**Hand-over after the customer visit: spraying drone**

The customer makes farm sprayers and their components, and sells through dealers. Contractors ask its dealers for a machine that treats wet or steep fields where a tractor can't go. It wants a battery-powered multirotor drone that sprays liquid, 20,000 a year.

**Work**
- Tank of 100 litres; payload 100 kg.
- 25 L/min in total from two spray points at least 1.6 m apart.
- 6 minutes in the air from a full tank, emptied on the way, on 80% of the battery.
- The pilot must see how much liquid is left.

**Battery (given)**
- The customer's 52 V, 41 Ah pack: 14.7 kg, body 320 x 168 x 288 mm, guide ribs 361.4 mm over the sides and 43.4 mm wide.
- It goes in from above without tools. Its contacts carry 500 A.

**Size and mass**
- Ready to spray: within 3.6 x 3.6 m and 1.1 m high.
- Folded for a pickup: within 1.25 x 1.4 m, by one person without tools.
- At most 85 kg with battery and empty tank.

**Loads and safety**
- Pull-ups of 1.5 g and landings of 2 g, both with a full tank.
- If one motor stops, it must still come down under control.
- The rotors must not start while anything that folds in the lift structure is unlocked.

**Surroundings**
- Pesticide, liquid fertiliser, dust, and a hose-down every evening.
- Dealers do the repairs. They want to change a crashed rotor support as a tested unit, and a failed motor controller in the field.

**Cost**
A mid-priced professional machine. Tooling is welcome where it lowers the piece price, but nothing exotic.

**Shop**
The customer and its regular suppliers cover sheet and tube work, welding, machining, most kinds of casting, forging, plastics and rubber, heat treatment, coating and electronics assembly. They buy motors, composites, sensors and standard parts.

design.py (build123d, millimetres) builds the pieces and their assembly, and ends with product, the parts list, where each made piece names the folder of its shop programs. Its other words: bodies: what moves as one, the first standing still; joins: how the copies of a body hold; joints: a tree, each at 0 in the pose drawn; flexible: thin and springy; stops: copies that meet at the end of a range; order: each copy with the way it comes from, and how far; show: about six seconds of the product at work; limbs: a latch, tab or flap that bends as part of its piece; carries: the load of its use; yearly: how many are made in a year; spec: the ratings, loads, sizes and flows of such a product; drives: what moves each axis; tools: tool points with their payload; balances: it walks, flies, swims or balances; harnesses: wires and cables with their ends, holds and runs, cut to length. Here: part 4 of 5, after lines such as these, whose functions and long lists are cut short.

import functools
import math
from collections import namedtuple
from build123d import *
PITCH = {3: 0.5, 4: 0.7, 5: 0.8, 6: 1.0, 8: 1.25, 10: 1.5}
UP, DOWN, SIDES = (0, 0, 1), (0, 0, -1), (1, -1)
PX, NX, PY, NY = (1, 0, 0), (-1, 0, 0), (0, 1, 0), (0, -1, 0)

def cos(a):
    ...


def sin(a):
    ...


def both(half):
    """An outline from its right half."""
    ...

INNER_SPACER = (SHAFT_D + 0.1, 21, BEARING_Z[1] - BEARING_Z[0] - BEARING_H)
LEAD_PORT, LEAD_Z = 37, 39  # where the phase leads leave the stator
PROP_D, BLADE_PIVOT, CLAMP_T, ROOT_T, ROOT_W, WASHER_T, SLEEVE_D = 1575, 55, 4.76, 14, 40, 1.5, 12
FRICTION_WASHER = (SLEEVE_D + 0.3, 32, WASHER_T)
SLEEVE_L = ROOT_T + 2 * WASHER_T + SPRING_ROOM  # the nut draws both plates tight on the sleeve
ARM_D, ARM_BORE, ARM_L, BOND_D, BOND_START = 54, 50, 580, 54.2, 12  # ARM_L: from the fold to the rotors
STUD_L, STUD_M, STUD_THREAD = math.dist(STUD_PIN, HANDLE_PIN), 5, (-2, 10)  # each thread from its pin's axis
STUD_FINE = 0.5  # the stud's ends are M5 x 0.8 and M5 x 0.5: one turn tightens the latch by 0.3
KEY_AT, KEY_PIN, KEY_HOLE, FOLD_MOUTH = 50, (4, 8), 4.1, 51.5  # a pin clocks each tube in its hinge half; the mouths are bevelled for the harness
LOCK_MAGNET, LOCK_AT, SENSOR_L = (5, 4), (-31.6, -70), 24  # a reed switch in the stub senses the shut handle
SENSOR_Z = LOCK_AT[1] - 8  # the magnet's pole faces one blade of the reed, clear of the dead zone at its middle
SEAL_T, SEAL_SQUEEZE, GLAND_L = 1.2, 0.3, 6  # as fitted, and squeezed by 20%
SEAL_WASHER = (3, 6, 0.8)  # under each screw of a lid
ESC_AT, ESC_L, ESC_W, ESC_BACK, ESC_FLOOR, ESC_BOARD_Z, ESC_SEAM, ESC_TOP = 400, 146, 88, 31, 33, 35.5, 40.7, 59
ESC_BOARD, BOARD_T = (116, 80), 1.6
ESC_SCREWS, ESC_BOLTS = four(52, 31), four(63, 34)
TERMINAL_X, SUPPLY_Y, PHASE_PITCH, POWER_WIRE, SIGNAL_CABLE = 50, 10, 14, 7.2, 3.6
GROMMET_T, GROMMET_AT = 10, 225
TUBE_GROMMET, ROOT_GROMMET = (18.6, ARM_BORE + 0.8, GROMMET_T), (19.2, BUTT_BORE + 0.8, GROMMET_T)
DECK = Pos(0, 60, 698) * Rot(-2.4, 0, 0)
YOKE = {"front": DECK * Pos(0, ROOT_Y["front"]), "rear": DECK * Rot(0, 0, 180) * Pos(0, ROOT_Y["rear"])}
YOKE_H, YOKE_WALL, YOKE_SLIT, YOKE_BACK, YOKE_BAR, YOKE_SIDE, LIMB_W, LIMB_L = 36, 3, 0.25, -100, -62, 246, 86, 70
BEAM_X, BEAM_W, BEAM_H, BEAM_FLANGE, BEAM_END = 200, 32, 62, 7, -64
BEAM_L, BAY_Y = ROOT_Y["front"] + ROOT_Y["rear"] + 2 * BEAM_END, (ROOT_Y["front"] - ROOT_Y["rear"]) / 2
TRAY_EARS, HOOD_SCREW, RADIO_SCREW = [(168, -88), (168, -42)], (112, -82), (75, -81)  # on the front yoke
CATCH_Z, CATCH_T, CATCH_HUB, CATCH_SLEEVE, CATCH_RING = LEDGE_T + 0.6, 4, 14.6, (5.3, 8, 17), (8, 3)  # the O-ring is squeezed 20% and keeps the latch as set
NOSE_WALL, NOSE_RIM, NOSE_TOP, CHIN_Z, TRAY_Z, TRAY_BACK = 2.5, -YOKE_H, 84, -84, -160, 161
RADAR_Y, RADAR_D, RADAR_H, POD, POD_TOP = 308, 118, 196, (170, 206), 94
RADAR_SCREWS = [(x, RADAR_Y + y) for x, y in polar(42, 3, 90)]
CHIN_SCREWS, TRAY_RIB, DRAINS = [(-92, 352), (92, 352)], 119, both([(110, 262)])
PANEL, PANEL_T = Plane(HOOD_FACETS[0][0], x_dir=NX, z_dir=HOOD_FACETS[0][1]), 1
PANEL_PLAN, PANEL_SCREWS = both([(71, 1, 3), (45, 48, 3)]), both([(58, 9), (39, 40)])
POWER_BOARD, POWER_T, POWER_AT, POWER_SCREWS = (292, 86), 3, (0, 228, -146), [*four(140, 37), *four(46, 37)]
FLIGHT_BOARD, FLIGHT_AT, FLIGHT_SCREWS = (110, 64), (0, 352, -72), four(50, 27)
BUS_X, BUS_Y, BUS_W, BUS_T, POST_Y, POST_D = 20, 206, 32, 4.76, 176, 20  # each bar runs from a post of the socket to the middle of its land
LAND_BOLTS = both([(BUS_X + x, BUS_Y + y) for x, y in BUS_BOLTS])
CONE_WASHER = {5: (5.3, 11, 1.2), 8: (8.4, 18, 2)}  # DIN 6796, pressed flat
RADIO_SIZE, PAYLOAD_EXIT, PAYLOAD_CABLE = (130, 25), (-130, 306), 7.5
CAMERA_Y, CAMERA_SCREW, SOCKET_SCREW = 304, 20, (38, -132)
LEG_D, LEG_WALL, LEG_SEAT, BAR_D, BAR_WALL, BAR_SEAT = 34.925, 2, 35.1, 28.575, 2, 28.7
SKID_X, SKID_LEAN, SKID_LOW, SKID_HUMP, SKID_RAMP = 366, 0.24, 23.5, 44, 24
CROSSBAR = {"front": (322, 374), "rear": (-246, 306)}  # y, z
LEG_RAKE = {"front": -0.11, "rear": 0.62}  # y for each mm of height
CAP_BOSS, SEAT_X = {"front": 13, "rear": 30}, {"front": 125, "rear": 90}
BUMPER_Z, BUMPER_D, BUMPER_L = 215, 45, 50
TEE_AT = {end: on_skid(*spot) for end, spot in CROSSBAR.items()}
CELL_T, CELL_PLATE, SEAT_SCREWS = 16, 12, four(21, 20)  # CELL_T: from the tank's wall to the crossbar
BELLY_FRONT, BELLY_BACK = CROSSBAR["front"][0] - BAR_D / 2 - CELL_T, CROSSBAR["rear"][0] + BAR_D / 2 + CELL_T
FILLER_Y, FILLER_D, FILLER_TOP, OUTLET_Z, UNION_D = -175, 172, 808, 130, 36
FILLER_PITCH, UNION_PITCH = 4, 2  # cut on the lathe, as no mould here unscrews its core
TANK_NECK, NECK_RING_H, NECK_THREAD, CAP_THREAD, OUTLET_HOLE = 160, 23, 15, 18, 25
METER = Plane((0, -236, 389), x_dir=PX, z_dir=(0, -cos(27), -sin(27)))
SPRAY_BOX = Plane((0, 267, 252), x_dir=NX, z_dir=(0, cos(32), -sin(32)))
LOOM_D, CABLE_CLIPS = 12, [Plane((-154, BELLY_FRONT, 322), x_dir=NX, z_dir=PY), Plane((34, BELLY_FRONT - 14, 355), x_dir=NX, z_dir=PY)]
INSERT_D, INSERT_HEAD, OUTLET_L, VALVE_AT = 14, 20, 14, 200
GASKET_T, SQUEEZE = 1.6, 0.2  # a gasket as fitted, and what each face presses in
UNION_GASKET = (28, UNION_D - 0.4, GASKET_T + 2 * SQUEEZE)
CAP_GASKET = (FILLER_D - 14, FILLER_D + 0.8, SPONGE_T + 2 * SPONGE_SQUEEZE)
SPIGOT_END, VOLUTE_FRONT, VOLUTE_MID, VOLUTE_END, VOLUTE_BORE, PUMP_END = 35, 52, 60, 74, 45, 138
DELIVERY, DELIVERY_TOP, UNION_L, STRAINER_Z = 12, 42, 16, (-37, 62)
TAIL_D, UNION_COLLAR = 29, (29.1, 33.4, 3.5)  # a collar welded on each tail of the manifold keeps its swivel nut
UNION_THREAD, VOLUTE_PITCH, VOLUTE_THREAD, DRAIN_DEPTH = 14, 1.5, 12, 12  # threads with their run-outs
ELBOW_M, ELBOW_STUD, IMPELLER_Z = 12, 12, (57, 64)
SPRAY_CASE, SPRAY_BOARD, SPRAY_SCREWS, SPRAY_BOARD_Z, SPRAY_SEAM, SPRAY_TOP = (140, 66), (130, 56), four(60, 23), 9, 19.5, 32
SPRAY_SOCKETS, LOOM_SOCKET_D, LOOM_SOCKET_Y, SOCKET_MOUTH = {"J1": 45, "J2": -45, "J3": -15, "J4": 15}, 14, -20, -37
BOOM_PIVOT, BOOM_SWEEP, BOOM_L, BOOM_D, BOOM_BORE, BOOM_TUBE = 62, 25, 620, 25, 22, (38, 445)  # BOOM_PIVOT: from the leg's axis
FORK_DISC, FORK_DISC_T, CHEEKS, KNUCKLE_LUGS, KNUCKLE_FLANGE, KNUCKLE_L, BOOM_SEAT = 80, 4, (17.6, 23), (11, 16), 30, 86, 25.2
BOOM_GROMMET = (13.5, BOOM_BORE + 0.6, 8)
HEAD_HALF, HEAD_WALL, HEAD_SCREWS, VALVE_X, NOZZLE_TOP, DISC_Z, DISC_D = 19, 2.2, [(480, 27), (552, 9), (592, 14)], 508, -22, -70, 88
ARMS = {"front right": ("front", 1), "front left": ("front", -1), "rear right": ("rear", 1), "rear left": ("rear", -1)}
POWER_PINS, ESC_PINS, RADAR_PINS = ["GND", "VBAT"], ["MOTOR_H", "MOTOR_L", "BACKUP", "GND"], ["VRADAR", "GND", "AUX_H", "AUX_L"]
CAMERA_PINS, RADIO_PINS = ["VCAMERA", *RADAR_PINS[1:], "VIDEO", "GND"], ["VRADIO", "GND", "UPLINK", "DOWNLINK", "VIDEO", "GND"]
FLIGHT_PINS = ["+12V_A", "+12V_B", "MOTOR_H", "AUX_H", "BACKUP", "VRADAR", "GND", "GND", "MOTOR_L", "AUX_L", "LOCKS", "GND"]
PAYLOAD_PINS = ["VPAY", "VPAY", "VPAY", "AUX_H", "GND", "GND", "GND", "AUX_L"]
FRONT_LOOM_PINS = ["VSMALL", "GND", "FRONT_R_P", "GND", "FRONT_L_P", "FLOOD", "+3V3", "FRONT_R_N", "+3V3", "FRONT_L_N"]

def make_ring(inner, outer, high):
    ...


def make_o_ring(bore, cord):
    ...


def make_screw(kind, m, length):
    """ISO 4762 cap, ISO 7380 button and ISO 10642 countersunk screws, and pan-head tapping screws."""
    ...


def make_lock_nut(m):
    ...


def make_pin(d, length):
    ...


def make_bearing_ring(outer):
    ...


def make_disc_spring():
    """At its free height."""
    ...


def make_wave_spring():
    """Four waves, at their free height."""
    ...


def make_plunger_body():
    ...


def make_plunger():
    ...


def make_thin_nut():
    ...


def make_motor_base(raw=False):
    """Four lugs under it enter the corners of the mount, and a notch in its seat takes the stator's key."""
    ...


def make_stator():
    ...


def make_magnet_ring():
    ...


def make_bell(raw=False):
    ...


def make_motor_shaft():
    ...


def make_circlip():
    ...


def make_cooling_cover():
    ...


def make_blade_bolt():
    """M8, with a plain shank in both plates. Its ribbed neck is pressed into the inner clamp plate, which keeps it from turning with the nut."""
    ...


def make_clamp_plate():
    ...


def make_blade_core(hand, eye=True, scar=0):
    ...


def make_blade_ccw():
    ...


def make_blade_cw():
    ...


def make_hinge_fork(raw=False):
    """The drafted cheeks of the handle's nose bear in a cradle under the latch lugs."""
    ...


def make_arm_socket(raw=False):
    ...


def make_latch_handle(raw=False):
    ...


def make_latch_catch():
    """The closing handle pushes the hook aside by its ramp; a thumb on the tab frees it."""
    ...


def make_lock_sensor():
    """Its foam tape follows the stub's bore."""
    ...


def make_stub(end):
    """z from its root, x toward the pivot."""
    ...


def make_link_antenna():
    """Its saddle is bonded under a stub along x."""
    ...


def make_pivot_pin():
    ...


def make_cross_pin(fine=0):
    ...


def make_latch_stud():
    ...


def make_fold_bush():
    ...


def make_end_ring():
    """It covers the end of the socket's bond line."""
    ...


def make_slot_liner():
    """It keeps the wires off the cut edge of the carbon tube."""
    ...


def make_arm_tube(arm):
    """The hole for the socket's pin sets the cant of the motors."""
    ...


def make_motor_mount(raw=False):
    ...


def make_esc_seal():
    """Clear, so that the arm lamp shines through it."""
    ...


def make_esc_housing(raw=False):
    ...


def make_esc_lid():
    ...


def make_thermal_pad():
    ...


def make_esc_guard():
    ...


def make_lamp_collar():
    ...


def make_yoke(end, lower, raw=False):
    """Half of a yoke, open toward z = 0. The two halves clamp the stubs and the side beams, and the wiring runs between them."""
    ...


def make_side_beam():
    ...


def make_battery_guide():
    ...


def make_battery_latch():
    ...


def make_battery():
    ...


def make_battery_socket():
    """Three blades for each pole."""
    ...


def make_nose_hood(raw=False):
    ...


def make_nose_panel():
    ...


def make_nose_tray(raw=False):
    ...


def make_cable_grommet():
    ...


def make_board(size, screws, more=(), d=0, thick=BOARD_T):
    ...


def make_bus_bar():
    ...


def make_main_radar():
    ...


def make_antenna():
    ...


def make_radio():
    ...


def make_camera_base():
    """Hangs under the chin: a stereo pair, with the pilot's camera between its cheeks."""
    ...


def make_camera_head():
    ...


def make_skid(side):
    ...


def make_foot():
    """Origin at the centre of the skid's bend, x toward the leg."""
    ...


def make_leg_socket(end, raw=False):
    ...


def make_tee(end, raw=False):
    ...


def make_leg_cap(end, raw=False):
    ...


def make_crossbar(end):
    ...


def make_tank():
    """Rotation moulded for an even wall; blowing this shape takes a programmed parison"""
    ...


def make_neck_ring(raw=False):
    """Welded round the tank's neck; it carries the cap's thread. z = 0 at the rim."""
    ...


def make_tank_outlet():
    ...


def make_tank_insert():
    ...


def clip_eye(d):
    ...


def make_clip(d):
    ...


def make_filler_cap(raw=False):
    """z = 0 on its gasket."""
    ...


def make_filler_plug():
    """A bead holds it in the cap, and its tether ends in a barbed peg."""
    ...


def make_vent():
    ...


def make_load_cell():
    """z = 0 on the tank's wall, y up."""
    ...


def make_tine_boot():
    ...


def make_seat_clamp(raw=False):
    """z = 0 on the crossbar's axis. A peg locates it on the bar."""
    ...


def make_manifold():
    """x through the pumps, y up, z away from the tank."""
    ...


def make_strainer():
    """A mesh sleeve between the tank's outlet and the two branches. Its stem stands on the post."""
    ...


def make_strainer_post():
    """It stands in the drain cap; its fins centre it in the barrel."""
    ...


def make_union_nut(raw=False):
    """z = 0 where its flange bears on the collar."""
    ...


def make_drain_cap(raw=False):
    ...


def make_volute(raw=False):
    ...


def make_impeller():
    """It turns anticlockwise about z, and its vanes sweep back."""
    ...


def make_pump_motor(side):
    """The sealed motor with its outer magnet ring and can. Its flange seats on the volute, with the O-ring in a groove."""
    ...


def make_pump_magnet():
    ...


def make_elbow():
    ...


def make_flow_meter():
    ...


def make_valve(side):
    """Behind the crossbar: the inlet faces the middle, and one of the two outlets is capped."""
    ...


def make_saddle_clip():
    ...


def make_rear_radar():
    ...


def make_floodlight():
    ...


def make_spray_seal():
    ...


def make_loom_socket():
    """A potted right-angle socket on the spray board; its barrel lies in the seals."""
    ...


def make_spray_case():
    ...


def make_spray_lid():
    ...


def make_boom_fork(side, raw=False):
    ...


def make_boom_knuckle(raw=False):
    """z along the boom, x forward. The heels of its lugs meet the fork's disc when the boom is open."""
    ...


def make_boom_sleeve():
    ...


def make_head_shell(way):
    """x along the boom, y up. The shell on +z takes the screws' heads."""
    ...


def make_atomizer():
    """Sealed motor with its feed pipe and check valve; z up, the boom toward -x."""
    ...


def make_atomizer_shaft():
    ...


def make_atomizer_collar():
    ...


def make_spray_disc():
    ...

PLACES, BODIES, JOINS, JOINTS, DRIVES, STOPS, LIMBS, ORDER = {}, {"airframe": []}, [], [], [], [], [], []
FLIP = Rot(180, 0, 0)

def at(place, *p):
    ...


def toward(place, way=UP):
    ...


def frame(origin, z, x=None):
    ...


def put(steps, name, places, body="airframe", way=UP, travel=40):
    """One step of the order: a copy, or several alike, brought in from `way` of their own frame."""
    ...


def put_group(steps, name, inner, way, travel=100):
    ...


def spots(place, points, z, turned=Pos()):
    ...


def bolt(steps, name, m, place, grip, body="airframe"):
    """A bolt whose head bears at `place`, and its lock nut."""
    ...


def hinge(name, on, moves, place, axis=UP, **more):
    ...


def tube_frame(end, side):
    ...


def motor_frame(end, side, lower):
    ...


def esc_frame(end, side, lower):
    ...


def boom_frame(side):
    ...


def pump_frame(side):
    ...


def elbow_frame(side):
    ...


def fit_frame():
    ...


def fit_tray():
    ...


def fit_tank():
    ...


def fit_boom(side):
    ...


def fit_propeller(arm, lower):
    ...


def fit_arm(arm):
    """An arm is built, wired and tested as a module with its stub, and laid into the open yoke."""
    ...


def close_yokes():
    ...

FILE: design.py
def fit_covers():
    put(ORDER, "Radio module", YOKE["front"] * Pos(0, RADIO_SCREW[1], YOKE_H))
    put(ORDER, "Button screw M4x10", spots(YOKE["front"], both([RADIO_SCREW]), YOKE_H + 3))
    steps = []
    hood = put(steps, "Nose hood", DECK)
    put(steps, "Nose panel", DECK * Location(PANEL))
    for place in spots(DECK * Location(PANEL), PANEL_SCREWS, PANEL_T):
        bolt(steps, "Button screw M3x10", 3, place, PANEL_T + NOSE_WALL)
    put(steps, "Main radar", DECK * Pos(0, RADAR_Y, NOSE_TOP))
    put(steps, "Button screw M4x10", spots(DECK, RADAR_SCREWS, NOSE_TOP - NOSE_WALL, FLIP), travel=130)
    JOINS.extend([antenna, hood, "glue"] for antenna in put(steps, "Positioning antenna", spots(DECK, both([POD]), POD_TOP)))
    put_group(ORDER, "hood", steps, toward(DECK), 130)
    put(ORDER, "Button screw M4x10", spots(YOKE["front"], both([HOOD_SCREW]), YOKE_H + NOSE_WALL), travel=60)
    put(ORDER, "Tapping screw 3.5x13", spots(DECK, CHIN_SCREWS, NOSE_RIM + NOSE_WALL), travel=130)


def fit_battery():
    battery = put(ORDER, "Battery", DECK, "battery", travel=330)
    for side, hand in zip(SIDES, ("right", "left")):
        name, place = f"{hand} battery latch", DECK * Pos(side * BEAM_X, BAY_Y, BEAM_H / 2) * Rot(0, 0, 90 - 90 * side)
        put(ORDER, "Latch sleeve", place)
        latch = put(ORDER, "Battery latch", place, name)
        ring = put(ORDER, "Latch ring", place * Pos(0, 0, (CATCH_HUB + CATCH_SLEEVE[2]) / 2))
        put(ORDER, "Washer M5", place * Pos(0, 0, CATCH_SLEEVE[2]))
        put(ORDER, "Cap screw M5x25", place * Pos(0, 0, CATCH_SLEEVE[2] + 1))
        hinge(name, "airframe", name, place, holds_by=[ring, latch])
    # Its weight and the two latches keep the battery home; above that, the hand that lifts it holds it
    JOINTS.append({"name": "battery", "type": "slide", "on": "airframe", "moves": "battery", "at": at(DECK, 0, BAY_Y, 0), "axis": toward(DECK), "range": [0, 260], "comes_out": True, "holds_by": "hand",
                   "after": {"right battery latch": 180, "left battery latch": 180}})
    STOPS.append({"joint": "battery", "at": 0, "between": [battery, "Battery guide-1"]})


fit_frame()
fit_tray()
for arm in ARMS:
    fit_arm(arm)
close_yokes()
fit_tank()
for side in SIDES:
    fit_boom(side)
fit_covers()
for arm in ARMS:
    for lower in (0, 1):
        fit_propeller(arm, lower)
fit_battery()


# Wiring
# 52 V bus: battery (fuse, electronic switch), socket, bus bars, distribution board; 490 A in hover with a full tank at the aim of 75 kg empty, which all of its parts bear without end.
#   Eight rotor motors: each has its ESC board, fed through an AS150 plug and two AWG6 wires of the arm harness (61 A), and three AWG6 phase leads (76 A), all on ring lugs.
# 52 V payload, 15 A fuse: payload cable to the spray board. From there, through the spray looms: two pumps (2.5 A, 4 A fuses) and two atomizers (1.9 A, 3 A fuses),
#   each with its own driver. Behind one 2 A fuse, on low-side switches: two valves (0.1 A) and, through the front loom, the floodlight (0.5 A).
# 12 V nose, two fused 100 V, 1 A converters on the distribution board: either alone runs the flight board (0.1 A). Behind fuses there, A feeds the radio (0.7 A)
#   and B the camera with its tilt motor (0.5 A). The main radar takes 52 V (0.35 A, 1 A fuse) through the same cable.
# 12 V and 3.3 V of the spray board: flow meter and rear radar (CAN), four load cells (two bridge converters).
# Each ESC takes its throttle over the motor CAN bus and over the serial BACKUP wire, and runs on either. With the radio link lost, the aircraft hovers, returns and lands.
# Stop: the pilot's stop command sends zero throttle on both links; the battery's button isolates the bus.
# Arm locks: four reed switches, through the arm harnesses and a resistor ladder (LOCKS) to the flight board, which starts the rotors only with all four shut.
# Radio: two link antennas under the rear stubs, whose leads run with the rear arm harnesses, and two positioning antennas on the hood.
# All boards are conformally coated. The ESC boxes and the spray box are sealed all round; the nose tray drains through two umbrella valves.

SUPPLY_AMPS, PHASE_AMPS = 61, 76
RING_LUG = {"by": "ring M4", "mm2": 16, "amps": 90}  # JIS size 14-4, for AWG6
COLOURS = {"GND": "black", "MOTOR_H": "yellow", "AUX_H": "yellow", "MOTOR_L": "green", "AUX_L": "green", "BACKUP": "white", "VIDEO": "white", "UPLINK": "blue", "DOWNLINK": "grey"}
HOSE = {"kind": "white PVC hose", "d": 10, "finish": "white plastic"}


def arm_sockets(arm):
    """Two outlets and a signal socket on the distribution board."""
    return [f"J{5 + 3 * list(ARMS).index(arm) + k}" for k in range(3)]


def arm_pins(arm):
    return [*ESC_PINS, *ESC_PINS, f"LOCK_{list(ARMS).index(arm) + 1}", "GND"]


def loom_pins(hand):
    return [f"PUMP_{hand}", "GND", f"NOZZLE_{hand}", "GND", "VSMALL", "+12V", "AUX_H", "AUX_H", "AUX_H", "GND", "GND", f"VALVE_{hand}",
            "AUX_L", "AUX_L", "AUX_L", "+3V3", f"REAR_{hand}_P", f"REAR_{hand}_N"]


def cable(kind, start, end, nets, pins=None, amps=0.05, **more):
    """From these pins of the first end to pins 1, 2, 3 and on of the second."""
    cores = []
    for k, pin in enumerate(pins or range(1, len(nets) + 1), 1):
        net = nets[pin - 1]
        colour = COLOURS.get(net) or {"_P": "green", "_N": "white"}.get(net[-2:], "red")
        cores.append([net, str(pin), str(k), colour, amps if colour in ("red", "black") else 0.02])
    return {"kind": kind, "from": start, "to": end, "cores": cores, **more}


def end_on(piece, by, place, point, out, **more):
    return {"on": piece, "by": by, "at": at(place, *point), "out": toward(place, out), **more}


def socket(board, ref, **more):
    return {"board": board, "ref": ref, **more}


def loom_socket(ref):
    mouth = SPRAY_SOCKETS[ref], SOCKET_MOUTH, SPRAY_SEAM
    return end_on(f"Loom socket-{ref[1:]}", "push-pull 18", Location(SPRAY_BOX), mouth, NY, keyed="by the keys of its shell")


def held_by(name, number, point, along=UP):
    place = PLACES[name][number - 1]
    return {"by": f"{name}-{number}", "at": at(place, *point), "along": toward(place, along)}


def arm_harness(arm):
    """It is drawn in from the stub's root, lugs first, while the lamp collar's mouth is still open."""
    (end, side), k = ARMS[arm], list(ARMS).index(arm)
    tube, refs, pins = tube_frame(end, side), arm_sockets(arm), arm_pins(arm)
    deck = lambda x, y, z: at(DECK, side * x, y, z)
    ends = {"signal": socket("Distribution board-1", refs[2], keyed="by the length of its branch", after=f"@{arm} arm"),
            "lock": end_on(f"Lock sensor-{k + 1}", "lead", PLACES["Lock sensor"][k], (2.2 - ARM_BORE / 2, 0, SENSOR_Z - SENSOR_L / 2), DOWN)}
    rise, along = {"front": ((124, 201, -17), (0.75 * side, 0.2, 0.6)), "rear": ((143, 209, -38), (0.6 * side, 0.25, 0.75))}[end]
    holds = {"rise": {"at": deck(*rise), "along": toward(DECK, along)},
             "stub": held_by("Root grommet", k + 1, (0, 0, GROMMET_T / 2)), "arm": held_by("Tube grommet", k + 1, (0, 0, GROMMET_T / 2))}
    way = {"front": [deck(168, 233, 0)],
           "rear": [deck(164, 221, -20), deck(190, 216, -10), deck(201, 190, -6), deck(200, 60, 0), deck(197, -62, 0), deck(192, -112, 0)]}[end]
    to_signal, to_outlets, inside, over_fold, to_lock = {"front": (140, (85, 74), 115, 560, 169), "rear": (110, (54, 44), 430, 665, 262)}[end]
    runs = [["signal", to_signal, "rise"], {"via": ["rise", inside, *way, "stub", over_fold, at(tube), "arm"], "cover": "braid"}, ["stub", to_lock, at(PLACES["Lock sensor"][k], -19, 0, -140), "lock"]]
    wires, cables = [], [cable("2x0.14 cable", "signal", "lock", pins, (9, 10), d=2.8)]
    for lower, which in enumerate(("upper", "lower")):
        number, esc = 2 * k + lower + 1, esc_frame(end, side, lower)
        on_board = lambda ref, **more: socket(f"ESC board-{number}", ref, out=toward(esc, NX), after=f"ESC seal-{2 * number - 1}", **more)
        gland = lambda y: [at(esc, x, y, ESC_SEAM) for x in (-ESC_L / 2 - 1, GLAND_L - ESC_L / 2)]
        ends[f"{which} outlet"] = socket("Distribution board-1", refs[lower], by="AS150", keyed="all outlets are alike", after=f"@{arm} arm")
        ends[f"{which} signal"] = on_board("J3")
        runs += [[f"{which} outlet", to_outlets[lower], "rise"], ["arm", 150, at(esc, -108, 0, 26), *gland(0), f"{which} signal"]]
        for pin, (net, y) in enumerate(zip(POWER_PINS, (-SUPPLY_Y, SUPPLY_Y)), 1):
            ends[f"{which} {net}"] = on_board(f"J{pin}", **RING_LUG)
            runs.append(["arm", 120, at(esc, -100, 0.65 * y, 25), *gland(y), f"{which} {net}"])
            wires.append([net, f"{which} outlet.{pin}", f"{which} {net}.1", f"AWG6 silicone {COLOURS.get(net, 'red')}", SUPPLY_AMPS])
        cables.append(cable("4x0.14 screened flex cable", "signal", f"{which} signal", pins, range(4 * lower + 1, 4 * lower + 5), d=SIGNAL_CABLE))
    if end == "rear":
        ends["antenna"] = end_on(f"Link antenna-{k - 1}", "U.FL", PLACES["Link antenna"][k - 2], (0, 0, -ARM_D / 2), UP, exit=toward(DECK))
        ends["radio"] = end_on("Radio module-1", "SMA", PLACES["Radio module"][0], (side * 40, RADIO_SIZE[1] / 2, 11), PY, keyed="by the side it comes from", after="Radio module-1")
        runs += [["stub", 160, *(at(PLACES["Link antenna"][k - 2], x, 0, z) for x, z in ((-30, -3), (0, -19))), "antenna"], ["rise", 295, deck(118, 212, -82), deck(106, 250, -72), deck(62, 268, 0), deck(42, 250, 42), "radio"]]
        cables.append({"kind": "coax", "d": 2.5, "from": "radio", "to": "antenna"})
    return {"name": f"{arm} arm".capitalize(), "after": f"Latch catch-{k + 1}", "ends": ends, "holds": holds, "runs": runs, "wires": wires, "cables": cables}


def phase_leads(arm, lower):
    number, esc, motor = 2 * list(ARMS).index(arm) + lower + 1, esc_frame(*ARMS[arm], lower), motor_frame(*ARMS[arm], lower)
    ends = {phase: socket(f"ESC board-{number}", f"J{k}", out=toward(esc, PX), **RING_LUG) for k, phase in enumerate("UVW", 4)}
    ends["stator"] = end_on(f"Stator-{number}", "lead", motor, (0, LEAD_PORT, LEAD_Z), DOWN, row=toward(motor, NX), pitch=8)
    return {"name": f"{arm} {'lower' if lower else 'upper'} phases".capitalize(), "after": f"ESC seal-{2 * number - 1}", "ends": ends,
            "holds": {"fan": {"at": at(esc, 112, 0, 43), "along": toward(esc, PX)}},
            "runs": [*([phase, 50 if k else 46, at(esc, ESC_L / 2, k * PHASE_PITCH, ESC_SEAM), "fan"] for k, phase in zip((1, 0, -1), "UVW")),
                     {"via": ["fan", 135, at(motor, -32, 45, -42), at(motor, -4, 39, -12), "stator"], "cover": "sleeve"}],
            "wires": [[phase, f"{phase}.1", f"stator.{k}", "AWG6 silicone black", PHASE_AMPS] for k, phase in enumerate("UVW", 1)]}


def lead(name, after, first, second, way, kind, holds=None):
    return {"name": name, "after": after, "ends": {"a": first, "b": second}, "holds": holds or {}, "runs": [["a", *way, "b"]], "cables": [kind | {"from": "a", "to": "b"}]}


def nose_leads():
    radio, power, flight = PLACES["Radio module"][0], "Distribution board-1", "Flight board-1"
    deck = lambda *points: [at(DECK, *p) for p in points]
    way = Vector(SKID_LEAN, LEG_RAKE["front"], 1)
    leg = frame((-TEE_AT["front"].X, *CROSSBAR["front"]), way, Vector(PY).cross(way))
    leads = [
        lead("Flight supply", flight, socket(power, "J4"), socket(flight, "J1"), [240, *deck((20, 250, -70), (8, 268, -12), (-18, 308, -8))], cable("12x0.25 twisted-pair cable", "a", "b", FLIGHT_PINS, amps=0.8)),
        lead("Camera lead", flight, socket(flight, "J2", keyed="by the length of its lead"), end_on("Camera base-1", "lead", DECK, (0, CAMERA_Y - 4, CHIN_Z), UP),
             [165, *deck((0, 294, -50), (-3, 312, -26), (-6, 330, -45))], cable("6x0.14 twisted-pair cable", "a", "b", CAMERA_PINS, amps=0.5, d=4)),
        lead("Radar lead", "Radio module-1", socket(flight, "J3"), end_on("Main radar-1", "JST PH 4", DECK, (0, RADAR_Y, NOSE_TOP - 6), DOWN, row=list(PX)),
             [200, *deck((20, 330, -25), (48, 325, 10), (15, 312, 45))], cable("4x0.22 twisted-pair cable", "a", "b", RADAR_PINS, amps=0.35, d=4)),
        lead("Radio lead", "Radio module-1", socket(flight, "J4", keyed="by the length of its lead"), end_on("Radio module-1", "JST GH 6", radio, (20, RADIO_SIZE[1] / 2, 11), PY, row=list(PX)),
             [205, *deck((34, 312, -15), (30, 250, 40))], cable("6x0.14 twisted-pair cable", "a", "b", RADIO_PINS, amps=0.7, d=4)),
        lead("Payload cable", "Seat clamp-4", socket(power, "J3", fitted_in_place=True), loom_socket("J1"),
             [160, *deck((-112, 250, -80), (-121, 278, -42)), "grommet", 165, "leg", 205, [-190, 299, 410], [-166, 298, 370], "clip", 290, [-160, 292, 260], [-128, 250, 185], [-80, 222, 152]],
             cable("8x0.5 twisted-pair cable", "a", "b", PAYLOAD_PINS, amps=3.3, d=PAYLOAD_CABLE),
             {"grommet": held_by("Cable grommet", 1, (0, 0, NOSE_WALL / 2), DOWN), "clip": held_by("Cable clip", 1, clip_eye(PAYLOAD_CABLE), PY),
              "leg": {"tie": "Left skid-1", "at": at(leg, (LEG_D + PAYLOAD_CABLE) / 2, 0, 135), "along": toward(leg)}})]
    for number, (side, hand) in enumerate(zip(SIDES, ("Right", "Left")), 1):
        leads.append(lead(f"{hand} antenna lead", "Radio module-1", end_on("Radio module-1", "SMA", radio, (side * 55, RADIO_SIZE[1] / 2, 11), PY, keyed="by the side it comes from"),
                          end_on(f"Positioning antenna-{number}", "lead", DECK, (side * POD[0], POD[1], POD_TOP - 6), DOWN),
                          [70, "tape", 135, *deck((side * 150, 255, 42), (side * 182, 232, 50))], {"kind": "coax", "d": 2.5},
                          {"tape": {"by": "tape", "on": "Front upper yoke-1", "at": at(DECK, side * 108, 226, YOKE_H + 1.4), "along": toward(DECK, (side * cos(20), sin(20), 0))}}))
    return leads


def front_loom():
    y, z = CROSSBAR["front"]
    ends = {"board": loom_socket("J2"), "lamp": end_on("Floodlight-1", "lead", Pos(0, y, z), (-30, -14, -56), NY)}
    runs = [["board", 330, [72, 226, 152], [104, 246, 190], [100, 285, 262], [50, 297, 302], "clip"], ["clip", 155, [14, 284, 384], [-6, 283, 392], [-28, 283, 365], [-30, 286, 335], "lamp"]]
    cables = [cable("2x0.25 cable", "board", "lamp", FRONT_LOOM_PINS, (1, 6), 0.5)]
    for number, side, pins in ((1, 1, (7, 2, 3, 8)), (2, -1, (9, 4, 5, 10))):
        ends[f"cell {number}"] = end_on(f"Load cell-{number}", "lead", Pos(side * SEAT_X["front"], BELLY_FRONT, z), (-side * 27, CELL_T / 2, 8), (-side, 0, 0))
        runs.append(["clip", 100 if side > 0 else 145, [side * 16 + 22, 293, 382], [side * 64, 300, 383], f"cell {number}"])
        cables.append(cable("4x0.14 screened cable", "board", f"cell {number}", FRONT_LOOM_PINS, pins, d=3.6))
    return {"name": "Front loom", "after": "Seat clamp-4", "ends": ends, "holds": {"clip": held_by("Cable clip", 2, clip_eye(PAYLOAD_CABLE), PY)}, "runs": runs, "cables": cables}


def spray_loom(side):
    hand, k = ("Right", 0) if side > 0 else ("Left", 1)
    bar, pins, mirrored = Pos(0, *CROSSBAR["rear"]), loom_pins(hand[0]), lambda x, y, z: [side * x, y, z]
    ends = {"board": loom_socket(f"J{3 + k}"),
            "pump": end_on(f"{hand} pump motor-1", "M8 4", pump_frame(side), (0, 25, PUMP_END), PY),
            "valve": end_on(f"{hand} valve-1", "M12 8", bar, (side * (VALVE_AT + 13), -36, -12), DOWN),
            "cell": end_on(f"Load cell-{3 + k}", "lead", bar, (side * (SEAT_X["rear"] - 27), (BAR_D + CELL_T) / 2, -6), (-side, 0, 0)),
            "sensor": end_on("Flow meter-1", "lead", Location(METER), (19, -33, 4), NY) if side > 0 else end_on("Rear radar-1", "lead", bar, (-15, -4, -61), DOWN)}
    holds = {name: held_by("Loom clip", k + number, clip_eye(LOOM_D), PY) for name, number in (("front clip", 1), ("rear clip", 3))}
    runs = [{"via": ["board", 170, mirrored(34, 214, 166), mirrored(90, 190, 178), "front clip", 205, mirrored(148, 35, 165), "rear clip"], "cover": "braid"}, ["rear clip", 110, "pump"],
            ["rear clip", 290, mirrored(170, -170, 170), mirrored(203, -258, 198), "valve"],
            ["rear clip", 345, mirrored(112, -145, 158), mirrored(58, -192, 160), mirrored(38, -206, 200), mirrored(36, -218, 272), "cell"],
            ["rear clip", 388 if side > 0 else 310, mirrored(105, -140, 160), *([[50, -185, 162], [30, -196, 200], [27, -198, 290]] if side > 0 else [[-50, -215, 168]]), "sensor"]]
    cables = [cable("4x0.34 twisted-pair cable", "board", "pump", pins, (1, 2, 7, 13), 2.5), cable("6x0.25 twisted-pair cable", "board", "valve", pins, (3, 4, 8, 14, 5, 12), 1.9),
              cable("4x0.14 twisted-pair cable", "board", "sensor", pins, (6, 10, 9, 15), 0.35), cable("4x0.14 screened cable", "board", "cell", pins, (16, 11, 17, 18), d=3.6)]
    return {"name": f"{hand} spray loom", "after": "Seat clamp-4", "ends": ends, "holds": holds, "runs": runs, "cables": cables}


def boom_harness(side):
    """The valve passes the atomizer's four cores on."""
    hand, number = ("Right", 1) if side > 0 else ("Left", 2)
    valve, boom, nozzle, (y, z) = Pos(side * VALVE_AT, CROSSBAR["rear"][0] - 36, CROSSBAR["rear"][1]), boom_frame(side), f"Atomizer-{number}", CROSSBAR["rear"]
    ends = {"outlet": end_on(f"{hand} valve-1", "fitting", valve, (side * (24 + 28 * cos(40)), 0, -28 * sin(40)), (side * cos(40), 0, -sin(40))),
            "lead": end_on(f"{hand} valve-1", "lead", valve, (side * 18, -12, 0), NY),
            "barb": end_on(nozzle, "fitting", boom, (VALVE_X - 14, 0, 4), NX), "motor": end_on(nozzle, "JST XH 4", boom, (BOOM_L - 13, 0, -13), NX, row=toward(boom, PY), fitted_in_place=True)}
    runs = [["outlet", 107, [side * 280, y - 70, z - 44], "loop"], ["lead", 145, [side * 228, y - 82, z - 12], [side * 265, y - 96, z - 37], "loop"],
            {"via": ["loop", 572, [side * 338, y - 84, z - 4], [side * 340, y - 50, z + 8], at(boom, 0, -side * 21, 0), at(boom, 32, -side * 2, 0), at(boom, 90, 0, 0), "tip"], "cover": "braid"},
            ["tip", 66, "barb"], ["tip", 197, at(boom, 455, 7, 4), at(boom, 508, 12, 14), at(boom, 552, 4, 19), at(boom, 580, 0, 1), "motor"]]
    return {"name": f"{hand} boom", "after": f"Button screw M6x55-{number}", "ends": ends, "runs": runs,
            "holds": {"loop": {"at": [side * 312, y - 89, z - 31], "along": [side * 0.75, -0.1, 0.65]}, "tip": held_by("Boom grommet", number, (0, 0, BOOM_GROMMET[2] / 2))},
            "cables": [HOSE | {"from": "outlet", "to": "barb"}, cable("4x0.25 twisted-pair cable", "lead", "motor", [f"NOZZLE_{hand[0]}", "GND", "AUX_H", "AUX_L"], amps=1.9)]}


def hoses(side):
    hand, number = ("Right", 1) if side > 0 else ("Left", 2)
    meter, mirrored = Location(METER), lambda *points: [[side * x, y, z] for x, y, z in points]
    return [lead(f"{hand} pump hose", "@pumps", end_on(f"Hose elbow-{number}", "fitting", elbow_frame(side), (25, 0, 15), PX), end_on("Flow meter-1", "fitting", meter, (side * 12, -52, 17), NY),
                 [240 if side > 0 else 225, *mirrored((18, -198, 185), (12, -196, 260))], HOSE),
            lead(f"{hand} valve hose", "Seat clamp-4", end_on("Flow meter-1", "fitting", meter, (side * 12, 58, 17), PY),
                 end_on(f"{hand} valve-1", "fitting", Pos(0, *CROSSBAR["rear"]), (side * (VALVE_AT - 42), -36, 0), (-side, 0, 0)),
                 [340, *mirrored((25, -300, 476), (55, -306, 490), (90, -300, 460), (98, -288, 370), (118, -283, 320))], HOSE)]


HARNESSES = [*map(arm_harness, ARMS), *(phase_leads(arm, lower) for arm in ARMS for lower in (0, 1)), *nose_leads(), front_loom(),
             *(harness for side in SIDES for harness in (spray_loom(side), boom_harness(side), *hoses(side)))]


def copies(name, piece):
    return [place * piece for place in PLACES[name]]


def thread(d, start, end, male=False, pitch=None):
    return {"male": male, "d": d, "pitch": pitch or PITCH[d], "from": list(start), "to": list(end)}


if __name__ == "__main__":
    assembly = Compound(children=[
        *copies("Front lower yoke", make_yoke("front", True)),  # Front lower yoke
        *copies("Front upper yoke", make_yoke("front", False)),  # Front upper yoke
        *copies("Front leg socket", make_leg_socket("front")),  # Front leg socket
        *copies("Front tee", make_tee("front")),  # Front tee
        *copies("Front leg cap", make_leg_cap("front")),  # Front leg cap
        *copies("Front crossbar", make_crossbar("front")),  # Front crossbar
        *copies("Rear lower yoke", make_yoke("rear", True)),  # Rear lower yoke
        *copies("Rear upper yoke", make_yoke("rear", False)),  # Rear upper yoke
        *copies("Rear leg socket", make_leg_socket("rear")),  # Rear leg socket
        *copies("Rear tee", make_tee("rear")),  # Rear tee
        *copies("Rear leg cap", make_leg_cap("rear")),  # Rear leg cap
        *copies("Rear crossbar", make_crossbar("rear")),  # Rear crossbar
        *copies("Side beam", make_side_beam()),  # Side beam
        *copies("Battery guide", make_battery_guide()),  # Battery guide
        *copies("Battery latch", make_battery_latch()),  # Battery latch
        *copies("Right skid", make_skid(1)),  # Right skid
        *copies("Left skid", make_skid(-1)),  # Left skid
        *copies("Foot", make_foot()),  # Foot
        *copies("Boom bumper", make_ring(LEG_D + 0.1, BUMPER_D, BUMPER_L)),  # Boom bumper
        *copies("Nose hood", make_nose_hood()),  # Nose hood
        *copies("Nose tray", make_nose_tray()),  # Nose tray
        *copies("Distribution board", make_board(POWER_BOARD, POWER_SCREWS, [(x, y - POWER_AT[1]) for x, y in LAND_BOLTS], 5.3, POWER_T)),  # Distribution board
        *copies("Flight board", make_board(FLIGHT_BOARD, FLIGHT_SCREWS)),  # Flight board
        *copies("Spray board", make_board(SPRAY_BOARD, SPRAY_SCREWS)),  # Spray board
        *copies("ESC board", make_board(ESC_BOARD, ESC_SCREWS)),  # ESC board
        *copies("Bus bar", make_bus_bar()),  # Bus bar
        *copies("Hinge fork", make_hinge_fork()),  # Hinge fork
        *copies("Arm socket", make_arm_socket()),  # Arm socket
        *copies("Latch handle", make_latch_handle()),  # Latch handle
        *copies("Pivot pin", make_pivot_pin()),  # Pivot pin
        *copies("Socket pin", make_cross_pin()),  # Socket pin
        *copies("Handle pin", make_cross_pin(STUD_FINE)),  # Handle pin
        *copies("End ring", make_end_ring()),  # End ring
        *copies("Motor mount", make_motor_mount()),  # Motor mount
        *copies("ESC housing", make_esc_housing()),  # ESC housing
        *copies("ESC lid", make_esc_lid()),  # ESC lid
        *copies("ESC guard", make_esc_guard()),  # ESC guard
        *copies("Thermal pad", make_thermal_pad()),  # Thermal pad
        *copies("Lamp collar", make_lamp_collar()),  # Lamp collar
        *copies("Motor base", make_motor_base()),  # Motor base
        *copies("Rotor bell", make_bell()),  # Rotor bell
        *copies("Motor shaft", make_motor_shaft()),  # Motor shaft
        *copies("Cooling cover", make_cooling_cover()),  # Cooling cover
        *copies("Clamp plate", make_clamp_plate()),  # Clamp plate
        *copies("Friction washer", make_ring(*FRICTION_WASHER)),  # Friction washer
        *copies("Blade CCW", make_blade_ccw()),  # Blade CCW
        *copies("Blade CW", make_blade_cw()),  # Blade CW
        *copies("Blade core CCW", make_blade_core(1)),  # Blade core CCW
        *copies("Blade core CW", make_blade_core(-1)),  # Blade core CW
        *copies("Tank", make_tank()),  # Tank
        *copies("Filler cap", make_filler_cap()),  # Filler cap
        *copies("Filler plug", make_filler_plug()),  # Filler plug
        *copies("Cap gasket", make_ring(*CAP_GASKET)),  # Cap gasket
        *copies("Seat clamp", make_seat_clamp()),  # Seat clamp
        *copies("Manifold", make_manifold()),  # Manifold
        *copies("Union nut", make_union_nut()),  # Union nut
        *copies("Union gasket", make_ring(*UNION_GASKET)),  # Union gasket
        *copies("Drain cap", make_drain_cap()),  # Drain cap
        *copies("Volute", make_volute()),  # Volute
        *copies("Impeller", make_impeller()),  # Impeller
        *copies("Spray case", make_spray_case()),  # Spray case
        *copies("Spray lid", make_spray_lid()),  # Spray lid
        *copies("Right boom fork", make_boom_fork(1)),  # Right boom fork
        *copies("Left boom fork", make_boom_fork(-1)),  # Left boom fork
        *copies("Boom knuckle", make_boom_knuckle()),  # Boom knuckle
        *copies("Boom sleeve", make_boom_sleeve()),  # Boom sleeve
        *copies("Head shell plain", make_head_shell(-1)),  # Head shell plain
        *copies("Head shell screwed", make_head_shell(1)),  # Head shell screwed
        *copies("Atomizer collar", make_atomizer_collar()),  # Atomizer collar
        *copies("Spray disc", make_spray_disc()),  # Spray disc
        *copies("Tube grommet", make_ring(*TUBE_GROMMET)),  # Tube grommet
        *copies("Boom grommet", make_ring(*BOOM_GROMMET)),  # Boom grommet
        *copies("Neck ring", make_neck_ring()),  # Neck ring
        *copies("Front stub", make_stub("front")),  # Front stub
        *copies("Rear stub", make_stub("rear")),  # Rear stub
        *copies("Front right arm tube", make_arm_tube("front right")),  # Front right arm tube
        *copies("Front left arm tube", make_arm_tube("front left")),  # Front left arm tube
        *copies("Rear right arm tube", make_arm_tube("rear right")),  # Rear right arm tube
        *copies("Rear left arm tube", make_arm_tube("rear left")),  # Rear left arm tube
        *copies("Boom tube", make_ring(BOOM_BORE, BOOM_D, BOOM_TUBE[1] - BOOM_TUBE[0])),  # Boom tube
        *copies("Stator", make_stator()),  # Stator
        *copies("Magnet ring", make_magnet_ring()),  # Magnet ring
        *copies("Bearing outer ring", make_bearing_ring(outer=True)),  # Bearing outer ring
        *copies("Bearing inner ring", make_bearing_ring(outer=False)),  # Bearing inner ring
        *copies("Circlip", make_circlip()),  # Circlip
        *copies("Blade sleeve", make_ring(8.2, SLEEVE_D, SLEEVE_L)),  # Blade sleeve
        *copies("Fold bush", make_fold_bush()),  # Fold bush
        *copies("Latch stud", make_latch_stud()),  # Latch stud
        *copies("Battery", make_battery()),  # Battery
        *copies("Battery socket", make_battery_socket()),  # Battery socket
        *copies("Main radar", make_main_radar()),  # Main radar
        *copies("Rear radar", make_rear_radar()),  # Rear radar
        *copies("Positioning antenna", make_antenna()),  # Positioning antenna
        *copies("Radio module", make_radio()),  # Radio module
        *copies("Camera base", make_camera_base()),  # Camera base
        *copies("Camera head", make_camera_head()),  # Camera head
        *copies("Floodlight", make_floodlight()),  # Floodlight
        *copies("Load cell", make_load_cell()),  # Load cell

        *copies("Tank insert", make_tank_insert()),  # Tank insert
        *copies("Vent", make_vent()),  # Vent
        *copies("Strainer", make_strainer()),  # Strainer
        *copies("Pump seal", make_o_ring(VOLUTE_BORE, 2)),  # Pump seal
        *copies("Right pump motor", make_pump_motor(1)),  # Right pump motor
        *copies("Right pump magnet", make_pump_magnet()),  # Right pump magnet
        *copies("Right valve", make_valve(1)),  # Right valve
        *copies("Left pump motor", make_pump_motor(-1)),  # Left pump motor
        *copies("Left pump magnet", make_pump_magnet()),  # Left pump magnet
        *copies("Left valve", make_valve(-1)),  # Left valve
        *copies("Hose elbow", make_elbow()),  # Hose elbow
        *copies("Flow meter", make_flow_meter()),  # Flow meter
        *copies("Atomizer", make_atomizer()),  # Atomizer
        *copies("Atomizer shaft", make_atomizer_shaft()),  # Atomizer shaft
        *copies("Boom spacer", make_ring(6.2, 10, 2 * KNUCKLE_LUGS[0])),  # Boom spacer
        *copies("Cap screw M4x30", make_screw("cap", 4, 30)),  # Cap screw M4x30
        *copies("Seal screw M4x45", make_screw("cap", 4, 45)),  # Seal screw M4x45
        *copies("Cap screw M5x12", make_screw("cap", 5, 12)),  # Cap screw M5x12
        *copies("Cap screw M5x16", make_screw("cap", 5, 16)),  # Cap screw M5x16
        *copies("Cap screw M5x20", make_screw("cap", 5, 20)),  # Cap screw M5x20
        *copies("Cap screw M5x25", make_screw("cap", 5, 25)),  # Cap screw M5x25
        *copies("Cap screw M5x30", make_screw("cap", 5, 30)),  # Cap screw M5x30
        *copies("Cap screw M5x45", make_screw("cap", 5, 45)),  # Cap screw M5x45
        *copies("Cap screw M5x50", make_screw("cap", 5, 50)),  # Cap screw M5x50
        *copies("Cap screw M5x70", make_screw("cap", 5, 70)),  # Cap screw M5x70
        *copies("Cap screw M6x50", make_screw("cap", 6, 50)),  # Cap screw M6x50
        *copies("Button screw M3x8", make_screw("button", 3, 8)),  # Button screw M3x8
        *copies("Button screw M3x10", make_screw("button", 3, 10)),  # Button screw M3x10
        *copies("Button screw M4x10", make_screw("button", 4, 10)),  # Button screw M4x10
        *copies("Button screw M5x50", make_screw("button", 5, 50)),  # Button screw M5x50
        *copies("Button screw M6x12", make_screw("button", 6, 12)),  # Button screw M6x12
        *copies("Button screw M6x55", make_screw("button", 6, 55)),  # Button screw M6x55
        *copies("Sunk screw M5x12", make_screw("sunk", 5, 12)),  # Sunk screw M5x12
        *copies("Sunk screw M4x10", make_screw("sunk", 4, 10)),  # Sunk screw M4x10
        *copies("Tapping screw 2.9x9.5", make_screw("tapping", 2.9, 9.5)),  # Tapping screw 2.9x9.5
        *copies("Tapping screw 3.5x13", make_screw("tapping", 3.5, 13)),  # Tapping screw 3.5x13
        *copies("Lock nut M5", make_lock_nut(5)),  # Lock nut M5
        *copies("Lock nut M6", make_lock_nut(6)),  # Lock nut M6
        *copies("Lock nut M8", make_lock_nut(8)),  # Lock nut M8
        *copies("Washer M4", make_ring(4.3, 12, 1)),  # Washer M4
        *copies("Washer M6", make_ring(6.4, 18, 1.6)),  # Washer M6
        *copies("Washer M5", make_ring(5.3, 15, 1)),  # Washer M5
        *copies("Nylon washer M6", make_ring(6.4, 18, 1.6)),  # Nylon washer M6
        *copies("Latch sleeve", make_ring(*CATCH_SLEEVE)),  # Latch sleeve
        *copies("Latch ring", make_o_ring(*CATCH_RING)),  # Latch ring
        *copies("Cable grommet", make_cable_grommet()),  # Cable grommet
        *copies("Cable clip", make_clip(PAYLOAD_CABLE)),  # Cable clip
        *copies("Loom clip", make_clip(LOOM_D)),  # Loom clip
        *copies("Tank outlet", make_tank_outlet()),  # Tank outlet
        *copies("Saddle clip", make_saddle_clip()),  # Saddle clip
        *copies("Blade bolt", make_blade_bolt()),  # Blade bolt
        *copies("Slot liner", make_slot_liner()),  # Slot liner
        *copies("ESC seal", make_esc_seal()),  # ESC seal
        *copies("Spray seal", make_spray_seal()),  # Spray seal
        *copies("Latch catch", make_latch_catch()),  # Latch catch
        *copies("Root grommet", make_ring(*ROOT_GROMMET)),  # Root grommet
        *copies("Tine boot", make_tine_boot()),  # Tine boot
        *copies("Union collar", make_ring(*UNION_COLLAR)),  # Union collar
        *copies("Strainer post", make_strainer_post()),  # Strainer post
        *copies("Nose panel", make_nose_panel()),  # Nose panel
        *copies("Link antenna", make_link_antenna()),  # Link antenna
        *copies("Lock sensor", make_lock_sensor()),  # Lock sensor
        *copies("Lock magnet", make_pin(*LOCK_MAGNET)),  # Lock magnet
        *copies("Key pin", make_pin(*KEY_PIN)),  # Key pin
        *copies("Loom socket", make_loom_socket()),  # Loom socket
        *copies("Wave spring", make_wave_spring()),  # Wave spring
        *copies("Bearing spacer", make_ring(*INNER_SPACER)),  # Bearing spacer
        *copies("Disc spring", make_disc_spring()),  # Disc spring
        *copies("Plunger body", make_plunger_body()),  # Plunger body
        *copies("Plunger", make_plunger()),  # Plunger
        *copies("Thin nut M8x1", make_thin_nut()),  # Thin nut M8x1
        *copies("Cap screw M8x16", make_screw("cap", 8, 16)),  # Cap screw M8x16
        *copies("Lock nut M3", make_lock_nut(3)),  # Lock nut M3
        *copies("Conical washer M5", make_ring(*CONE_WASHER[5])),  # Conical washer M5
        *copies("Conical washer M8", make_ring(*CONE_WASHER[8])),  # Conical washer M8
        *copies("Sealing washer M3", make_ring(*SEAL_WASHER)),  # Sealing washer M3
    ])

MOTOR = "frameless brushless outrunner motor 155 x 16, 60 rpm/V, 52 V 4000 W"
CAMERA = "stereo camera with tilting pilot camera and gimbal motor, 12 V 6 W"
ATOMIZER = "sealed atomizer motor 52 V 100 W with driver, feed pipe and check valve"
PLUNGER = "index plunger M8x1, pin 4, travel 4, no rest position"
ROTORS = [drive["joint"] for drive in DRIVES if drive["joint"].endswith("rotor")]
BOOM_LOCKS = ["right boom lock", "left boom lock"]
SPRAYING = ["right pump", "left pump", "right atomizer", "left atomizer"]

product = {
    "name": "Coaxial agricultural multirotor, 100 L",
    "yearly": 20000,
    "pieces": {
        "Front lower yoke": {"folder": "front_lower_yoke", "material": "aluminium A380", "finish": "#3b3f44 paint"},
        "Front upper yoke": {"folder": "front_upper_yoke", "material": "aluminium A380", "finish": "#3b3f44 paint"},
        "Front leg socket": {"folder": "front_leg_socket", "material": "aluminium A380", "finish": "black paint"},
        "Front tee": {"folder": "front_tee", "material": "aluminium A380", "finish": "black paint"},
        "Front leg cap": {"folder": "front_leg_cap", "material": "aluminium A380", "finish": "black paint"},
        "Front crossbar": {"folder": "front_crossbar", "material": "aluminium 6061-T6", "finish": "black paint"},
        "Rear lower yoke": {"folder": "rear_lower_yoke", "material": "aluminium A380", "finish": "#3b3f44 paint"},
        "Rear upper yoke": {"folder": "rear_upper_yoke", "material": "aluminium A380", "finish": "#3b3f44 paint"},
        "Rear leg socket": {"folder": "rear_leg_socket", "material": "aluminium A380", "finish": "black paint"},
        "Rear tee": {"folder": "rear_tee", "material": "aluminium A380", "finish": "black paint"},
        "Rear leg cap": {"folder": "rear_leg_cap", "material": "aluminium A380", "finish": "black paint"},
        "Rear crossbar": {"folder": "rear_crossbar", "material": "aluminium 6061-T6", "finish": "black paint"},
        "Side beam": {"folder": "side_beam", "material": "aluminium 6063-T6", "finish": "black paint"},
        "Battery guide": {"folder": "battery_guide", "material": "aluminium 6063-T6", "finish": "black paint"},
        "Battery latch": {"folder": "battery_latch", "material": "PA6-GF30", "finish": "#e8702a plastic"},
        "Right skid": {"folder": "right_skid", "material": "aluminium 6061-T6", "finish": "black paint"},
        "Left skid": {"folder": "left_skid", "material": "aluminium 6061-T6", "finish": "black paint"},
        "Foot": {"folder": "foot", "material": "rubber EPDM", "finish": "black rubber"},
        "Boom bumper": {"folder": "boom_bumper", "material": "rubber EPDM", "finish": "black rubber"},
        "Nose hood": {"folder": "nose_hood", "material": "ASA", "finish": "#7f909e plastic"},
        "Nose tray": {"folder": "nose_tray", "material": "PC-ABS V0", "finish": "#66727a plastic"},
        "Distribution board": {"folder": "distribution_board", "material": "FR4", "finish": "green plastic"},
        "Flight board": {"folder": "flight_board", "material": "FR4", "finish": "green plastic"},
        "Spray board": {"folder": "spray_board", "material": "FR4", "finish": "green plastic"},
        "ESC board": {"folder": "esc_board", "material": "FR4", "finish": "green plastic"},
        "Bus bar": {"folder": "bus_bar", "material": "copper", "finish": "tin"},
        "Hinge fork": {"folder": "hinge_fork", "material": "aluminium 6061-T6", "finish": "black paint"},
        "Arm socket": {"folder": "arm_socket", "material": "aluminium 6061-T6", "finish": "black paint"},
        "Latch handle": {"folder": "latch_handle", "material": "aluminium 6061-T6", "finish": "black paint"},
        "Pivot pin": {"folder": "pivot_pin", "material": "stainless steel 304", "finish": "stainless steel"},
        "Socket pin": {"folder": "socket_pin", "material": "stainless steel 303", "finish": "stainless steel"},
        "Handle pin": {"folder": "handle_pin", "material": "stainless steel 303", "finish": "stainless steel"},
        "End ring": {"folder": "end_ring", "material": "PA6-GF30", "finish": "black plastic"},
        "Motor mount": {"folder": "motor_mount", "material": "aluminium A380", "finish": "#24272c paint"},
        "ESC housing": {"folder": "esc_housing", "material": "aluminium A380", "finish": "#4a4f55 paint"},
        "ESC lid": {"folder": "esc_lid", "material": "PC-ABS V0", "finish": "#9aa3a9 plastic"},
        "ESC guard": {"folder": "esc_guard", "material": "PA6-GF30", "finish": "black plastic"},
        "Thermal pad": {"folder": "thermal_pad", "material": "silicone", "finish": "grey rubber"},
        "Lamp collar": {"folder": "lamp_collar", "material": "PC", "finish": "#1fa877 plastic"},
        "Motor base": {"folder": "motor_base", "material": "aluminium A380", "finish": "#b9bec0 paint"},
        "Rotor bell": {"folder": "rotor_bell", "material": "aluminium A380", "finish": "#8d9396 paint"},
        "Motor shaft": {"folder": "motor_shaft", "material": "stainless steel 420", "finish": "stainless steel"},
        "Cooling cover": {"folder": "cooling_cover", "material": "PA6-GF30", "finish": "#a9afb2 plastic"},
        "Clamp plate": {"folder": "clamp_plate", "material": "aluminium 6061-T6", "finish": "#1c1d20 paint"},
        "Friction washer": {"folder": "friction_washer", "material": "PET", "finish": "white plastic"},
        "Blade CCW": {"folder": "blade_ccw", "material": "PA6-GF30", "finish": "#33373d plastic"},
        "Blade CW": {"folder": "blade_cw", "material": "PA6-GF30", "finish": "#33373d plastic"},
        "Blade core CCW": {"folder": "blade_core_ccw", "material": "PA6-GF30", "finish": "#33373d plastic"},
        "Blade core CW": {"folder": "blade_core_cw", "material": "PA6-GF30", "finish": "#33373d plastic"},
        "Tank": {"folder": "tank", "material": "HDPE", "finish": "#e9edee plastic"},
        "Filler cap": {"folder": "filler_cap", "material": "PP", "finish": "#727b85 plastic", "threads": [thread(FILLER_D, (0, 0, -CAP_THREAD), (0, 0, -FILLER_PITCH), False, FILLER_PITCH)]},
        "Filler plug": {"folder": "filler_plug", "material": "TPE", "finish": "#f08a50 plastic"},
        "Cap gasket": {"folder": "cap_gasket", "material": "foam", "finish": "black rubber"},
        "Seat clamp": {"folder": "seat_clamp", "material": "aluminium A380", "finish": "black paint"},
        "Manifold": {"folder": "manifold", "material": "PP-GF30", "finish": "black plastic", "threads": [thread(UNION_D, (0, STRAINER_Z[0], 0), (0, STRAINER_Z[0] + 11, 0), True, UNION_PITCH)]},
        "Union nut": {"folder": "union_nut", "material": "PP-GF30", "finish": "black plastic", "threads": [thread(UNION_D, (0, 0, UNION_L), (0, 0, 6), False, UNION_PITCH)]},
        "Union gasket": {"folder": "union_gasket", "material": "rubber FKM", "finish": "black rubber"},
        "Drain cap": {"folder": "drain_cap", "material": "PP-GF30", "finish": "black plastic", "threads": [thread(UNION_D, (0, 0, DRAIN_DEPTH), (0, 0, 3), False, UNION_PITCH)]},
        "Volute": {"folder": "volute", "material": "PP-GF30", "finish": "black plastic", "threads": [thread(UNION_D, (0, 0, SPIGOT_END + GASKET_T), (0, 0, VOLUTE_FRONT - 4), True, UNION_PITCH), thread(VOLUTE_BORE, (0, 0, VOLUTE_END), (0, 0, 65), False, VOLUTE_PITCH)]},
        "Impeller": {"folder": "impeller", "material": "PP-GF30", "finish": "black plastic"},
        "Spray case": {"folder": "spray_case", "material": "ASA", "finish": "black plastic"},
        "Spray lid": {"folder": "spray_lid", "material": "ASA", "finish": "black plastic"},
        "Right boom fork": {"folder": "right_boom_fork", "material": "aluminium A380", "finish": "black paint"},
        "Left boom fork": {"folder": "left_boom_fork", "material": "aluminium A380", "finish": "black paint"},
        "Boom knuckle": {"folder": "boom_knuckle", "material": "aluminium A380", "finish": "black paint"},
        "Boom sleeve": {"folder": "boom_sleeve", "material": "PA6-GF30", "finish": "black plastic"},
        "Head shell plain": {"folder": "head_shell_plain", "material": "PA6-GF30", "finish": "black plastic"},
        "Head shell screwed": {"folder": "head_shell_screwed", "material": "PA6-GF30", "finish": "black plastic"},
        "Atomizer collar": {"folder": "atomizer_collar", "material": "ASA", "finish": "#e8702a plastic"},
        "Spray disc": {"folder": "spray_disc", "material": "PA6-GF30", "finish": "#3a3d40 plastic"},
        "Tube grommet": {"folder": "tube_grommet", "material": "rubber EPDM", "finish": "black rubber"},
        "Boom grommet": {"folder": "boom_grommet", "material": "rubber EPDM", "finish": "black rubber"},
        "Neck ring": {"folder": "neck_ring", "material": "HDPE", "finish": "#e9edee plastic", "threads": [thread(FILLER_D, (0, 0, 0), (0, 0, -NECK_THREAD), True, FILLER_PITCH)]},
        "ESC seal": {"folder": "esc_seal", "material": "silicone", "finish": "clear"},
        "Spray seal": {"folder": "spray_seal", "material": "silicone", "finish": "black rubber"},
        "Latch catch": {"folder": "latch_catch", "material": "PA6", "finish": "black plastic"},
        "Root grommet": {"folder": "root_grommet", "material": "rubber EPDM", "finish": "black rubber"},
        "Tine boot": {"folder": "tine_boot", "material": "rubber EPDM", "finish": "black rubber"},
        "Union collar": {"folder": "union_collar", "material": "PP-GF30", "finish": "black plastic"},
        "Strainer post": {"folder": "strainer_post", "material": "PP", "finish": "grey plastic"},
        "Nose panel": {"folder": "nose_panel", "material": "PC", "finish": "#6b7b86 plastic"},
        "Front stub": {"bought": "carbon fibre tube 54 x 2, 254 long, root wall 5, drilled", "material": "carbon fibre composite", "finish": "#25272a plastic", "grams": 185},
        "Rear stub": {"bought": "carbon fibre tube 54 x 2, 348 long, root wall 5 for 170, drilled", "material": "carbon fibre composite", "finish": "#25272a plastic", "grams": 298},
        "Front right arm tube": {"bought": "carbon fibre tube 54 x 2, 528 long, slotted and drilled, front right", "material": "carbon fibre composite", "finish": "#25272a plastic", "grams": 262},
        "Front left arm tube": {"bought": "carbon fibre tube 54 x 2, 528 long, slotted and drilled, front left", "material": "carbon fibre composite", "finish": "#25272a plastic", "grams": 262},
        "Rear right arm tube": {"bought": "carbon fibre tube 54 x 2, 528 long, slotted and drilled, rear right", "material": "carbon fibre composite", "finish": "#25272a plastic", "grams": 262},
        "Rear left arm tube": {"bought": "carbon fibre tube 54 x 2, 528 long, slotted and drilled, rear left", "material": "carbon fibre composite", "finish": "#25272a plastic", "grams": 262},
        "Boom tube": {"bought": "carbon fibre tube 25 x 1.5, 407 long", "material": "carbon fibre composite", "finish": "#25272a plastic", "grams": 70},
        "Stator": {"bought": MOTOR, "material": "electrical steel", "finish": "copper", "grams": 1150},
        "Magnet ring": {"bought": MOTOR, "material": "steel", "finish": "#d5d8d8 paint", "grams": 590},
        "Bearing outer ring": {"bought": "BEARING 6003"},
        "Bearing inner ring": {"bought": "BEARING 6003"},
        "Circlip": {"bought": "shaft circlip DIN 471 17 x 1, groove 16.2 x 1.1", "material": "spring steel", "finish": "blackened spring steel", "grams": 0.8},
        "Blade sleeve": {"bought": "spacer sleeve 12 x 8.2 x 18.2", "material": "stainless steel 304", "finish": "stainless steel", "grams": 8.7},
        "Fold bush": {"bought": "flanged plain bush 10 x 12 x 10, flange 18, plastic", "material": "filled pa6 with solid lubricant", "finish": "dark grey plastic", "grams": 0.7},
        "Latch stud": {"bought": "hexagon adjusting stud M5 and M5 x 0.5, 64 long, 7 across flats, A2-70", "material": "stainless steel 304", "finish": "stainless steel", "grams": 17, "threads": [thread(STUD_M, (0, 0, STUD_THREAD[1]), (0, 0, STUD_THREAD[0]), True), thread(STUD_M, (0, 0, STUD_L - STUD_THREAD[1]), (0, 0, STUD_L - STUD_THREAD[0]), True, STUD_FINE)]},
        "Battery": {"bought": "lithium flight battery 14S 52 V 41 Ah, with protection, thermistor, fuse and electronic switch", "material": "plastic", "finish": "#8b969f plastic", "grams": 14700},
        "Battery socket": {"bought": "blade battery socket 60 V 500 A", "material": "PBT-GF30 V0", "finish": "black plastic", "grams": 260, "threads": [*(thread(8, (s * BUS_X, POST_Y, POWER_AT[2] + POWER_T), (s * BUS_X, POST_Y, POWER_AT[2] + POWER_T - POST_D / 2)) for s in SIDES), *(thread(4, (s * SOCKET_SCREW[0], TRAY_BACK + 2, SOCKET_SCREW[1]), (s * SOCKET_SCREW[0], TRAY_BACK - 10, SOCKET_SCREW[1])) for s in SIDES)]},
        "Main radar": {"bought": "360 degree phased-array radar sensor, 52 V 18 W, CAN", "material": "plastic", "finish": "#7f909e plastic", "grams": 900, "threads": [thread(4, (x, y - RADAR_Y, 0), (x, y - RADAR_Y, 10)) for x, y in RADAR_SCREWS]},
        "Rear radar": {"bought": "rear and downward radar sensor with tube clip, 12 V 4 W, CAN", "material": "plastic", "finish": "black plastic", "grams": 110},
        "Positioning antenna": {"bought": "RTK satellite antenna, 42 across", "material": "plastic", "finish": "#7f909e plastic", "grams": 35},
        "Radio module": {"bought": "radio link and RTK receiver module, 12 V 8 W", "material": "aluminium", "finish": "black paint", "grams": 150},
        "Camera base": {"bought": CAMERA, "material": "plastic", "finish": "#4b5258 plastic", "grams": 130, "threads": [thread(3, (s * CAMERA_SCREW, 0, 0), (s * CAMERA_SCREW, 0, -7)) for s in SIDES]},
        "Camera head": {"bought": CAMERA, "material": "plastic", "finish": "black plastic", "grams": 35},
        "Floodlight": {"bought": "LED floodlight with tube clip, 52 V 25 W", "material": "aluminium", "finish": "black paint", "grams": 170},
        "Load cell": {"bought": "sealed shear-beam load cell 100 kg with flange", "material": "aluminium", "finish": "black paint", "grams": 140, "threads": [thread(4, (x, y, CELL_T), (x, y, CELL_T - CELL_PLATE)) for x, y in SEAT_SCREWS]},
        "Tank insert": {"bought": "spin-weld tank plug 14 x 13 with blind stainless nut M5", "material": "HDPE", "finish": "#e9edee plastic", "grams": 4, "threads": [thread(5, (0, 0, 0), (0, 0, -10.5))]},
        "Vent": {"bought": "push-in umbrella breather valve 19 x 6", "material": "silicone", "finish": "clear", "grams": 1.2},
        "Strainer": {"bought": "strainer sleeve 50 mesh, 29 x 41, with stem", "material": "PP", "finish": "grey plastic", "grams": 6},
        "Pump seal": {"bought": "ORING 45x2", "material": "rubber FKM"},
        "Right pump motor": {"bought": "magnetic-drive pump motor 52 V 130 W with driver, CAN, right-hand lug", "material": "plastic", "finish": "black plastic", "grams": 380, "threads": [thread(VOLUTE_BORE, (0, 0, VOLUTE_END), (0, 0, 66), True, VOLUTE_PITCH)]},
        "Right pump magnet": {"bought": "magnetic-drive pump motor 52 V 130 W with driver, CAN, right-hand lug", "material": "stainless steel 316", "finish": "stainless steel", "grams": 60, "threads": [thread(4, (0, 0, IMPELLER_Z[0] + 0.3), (0, 0, IMPELLER_Z[0] + 12))]},
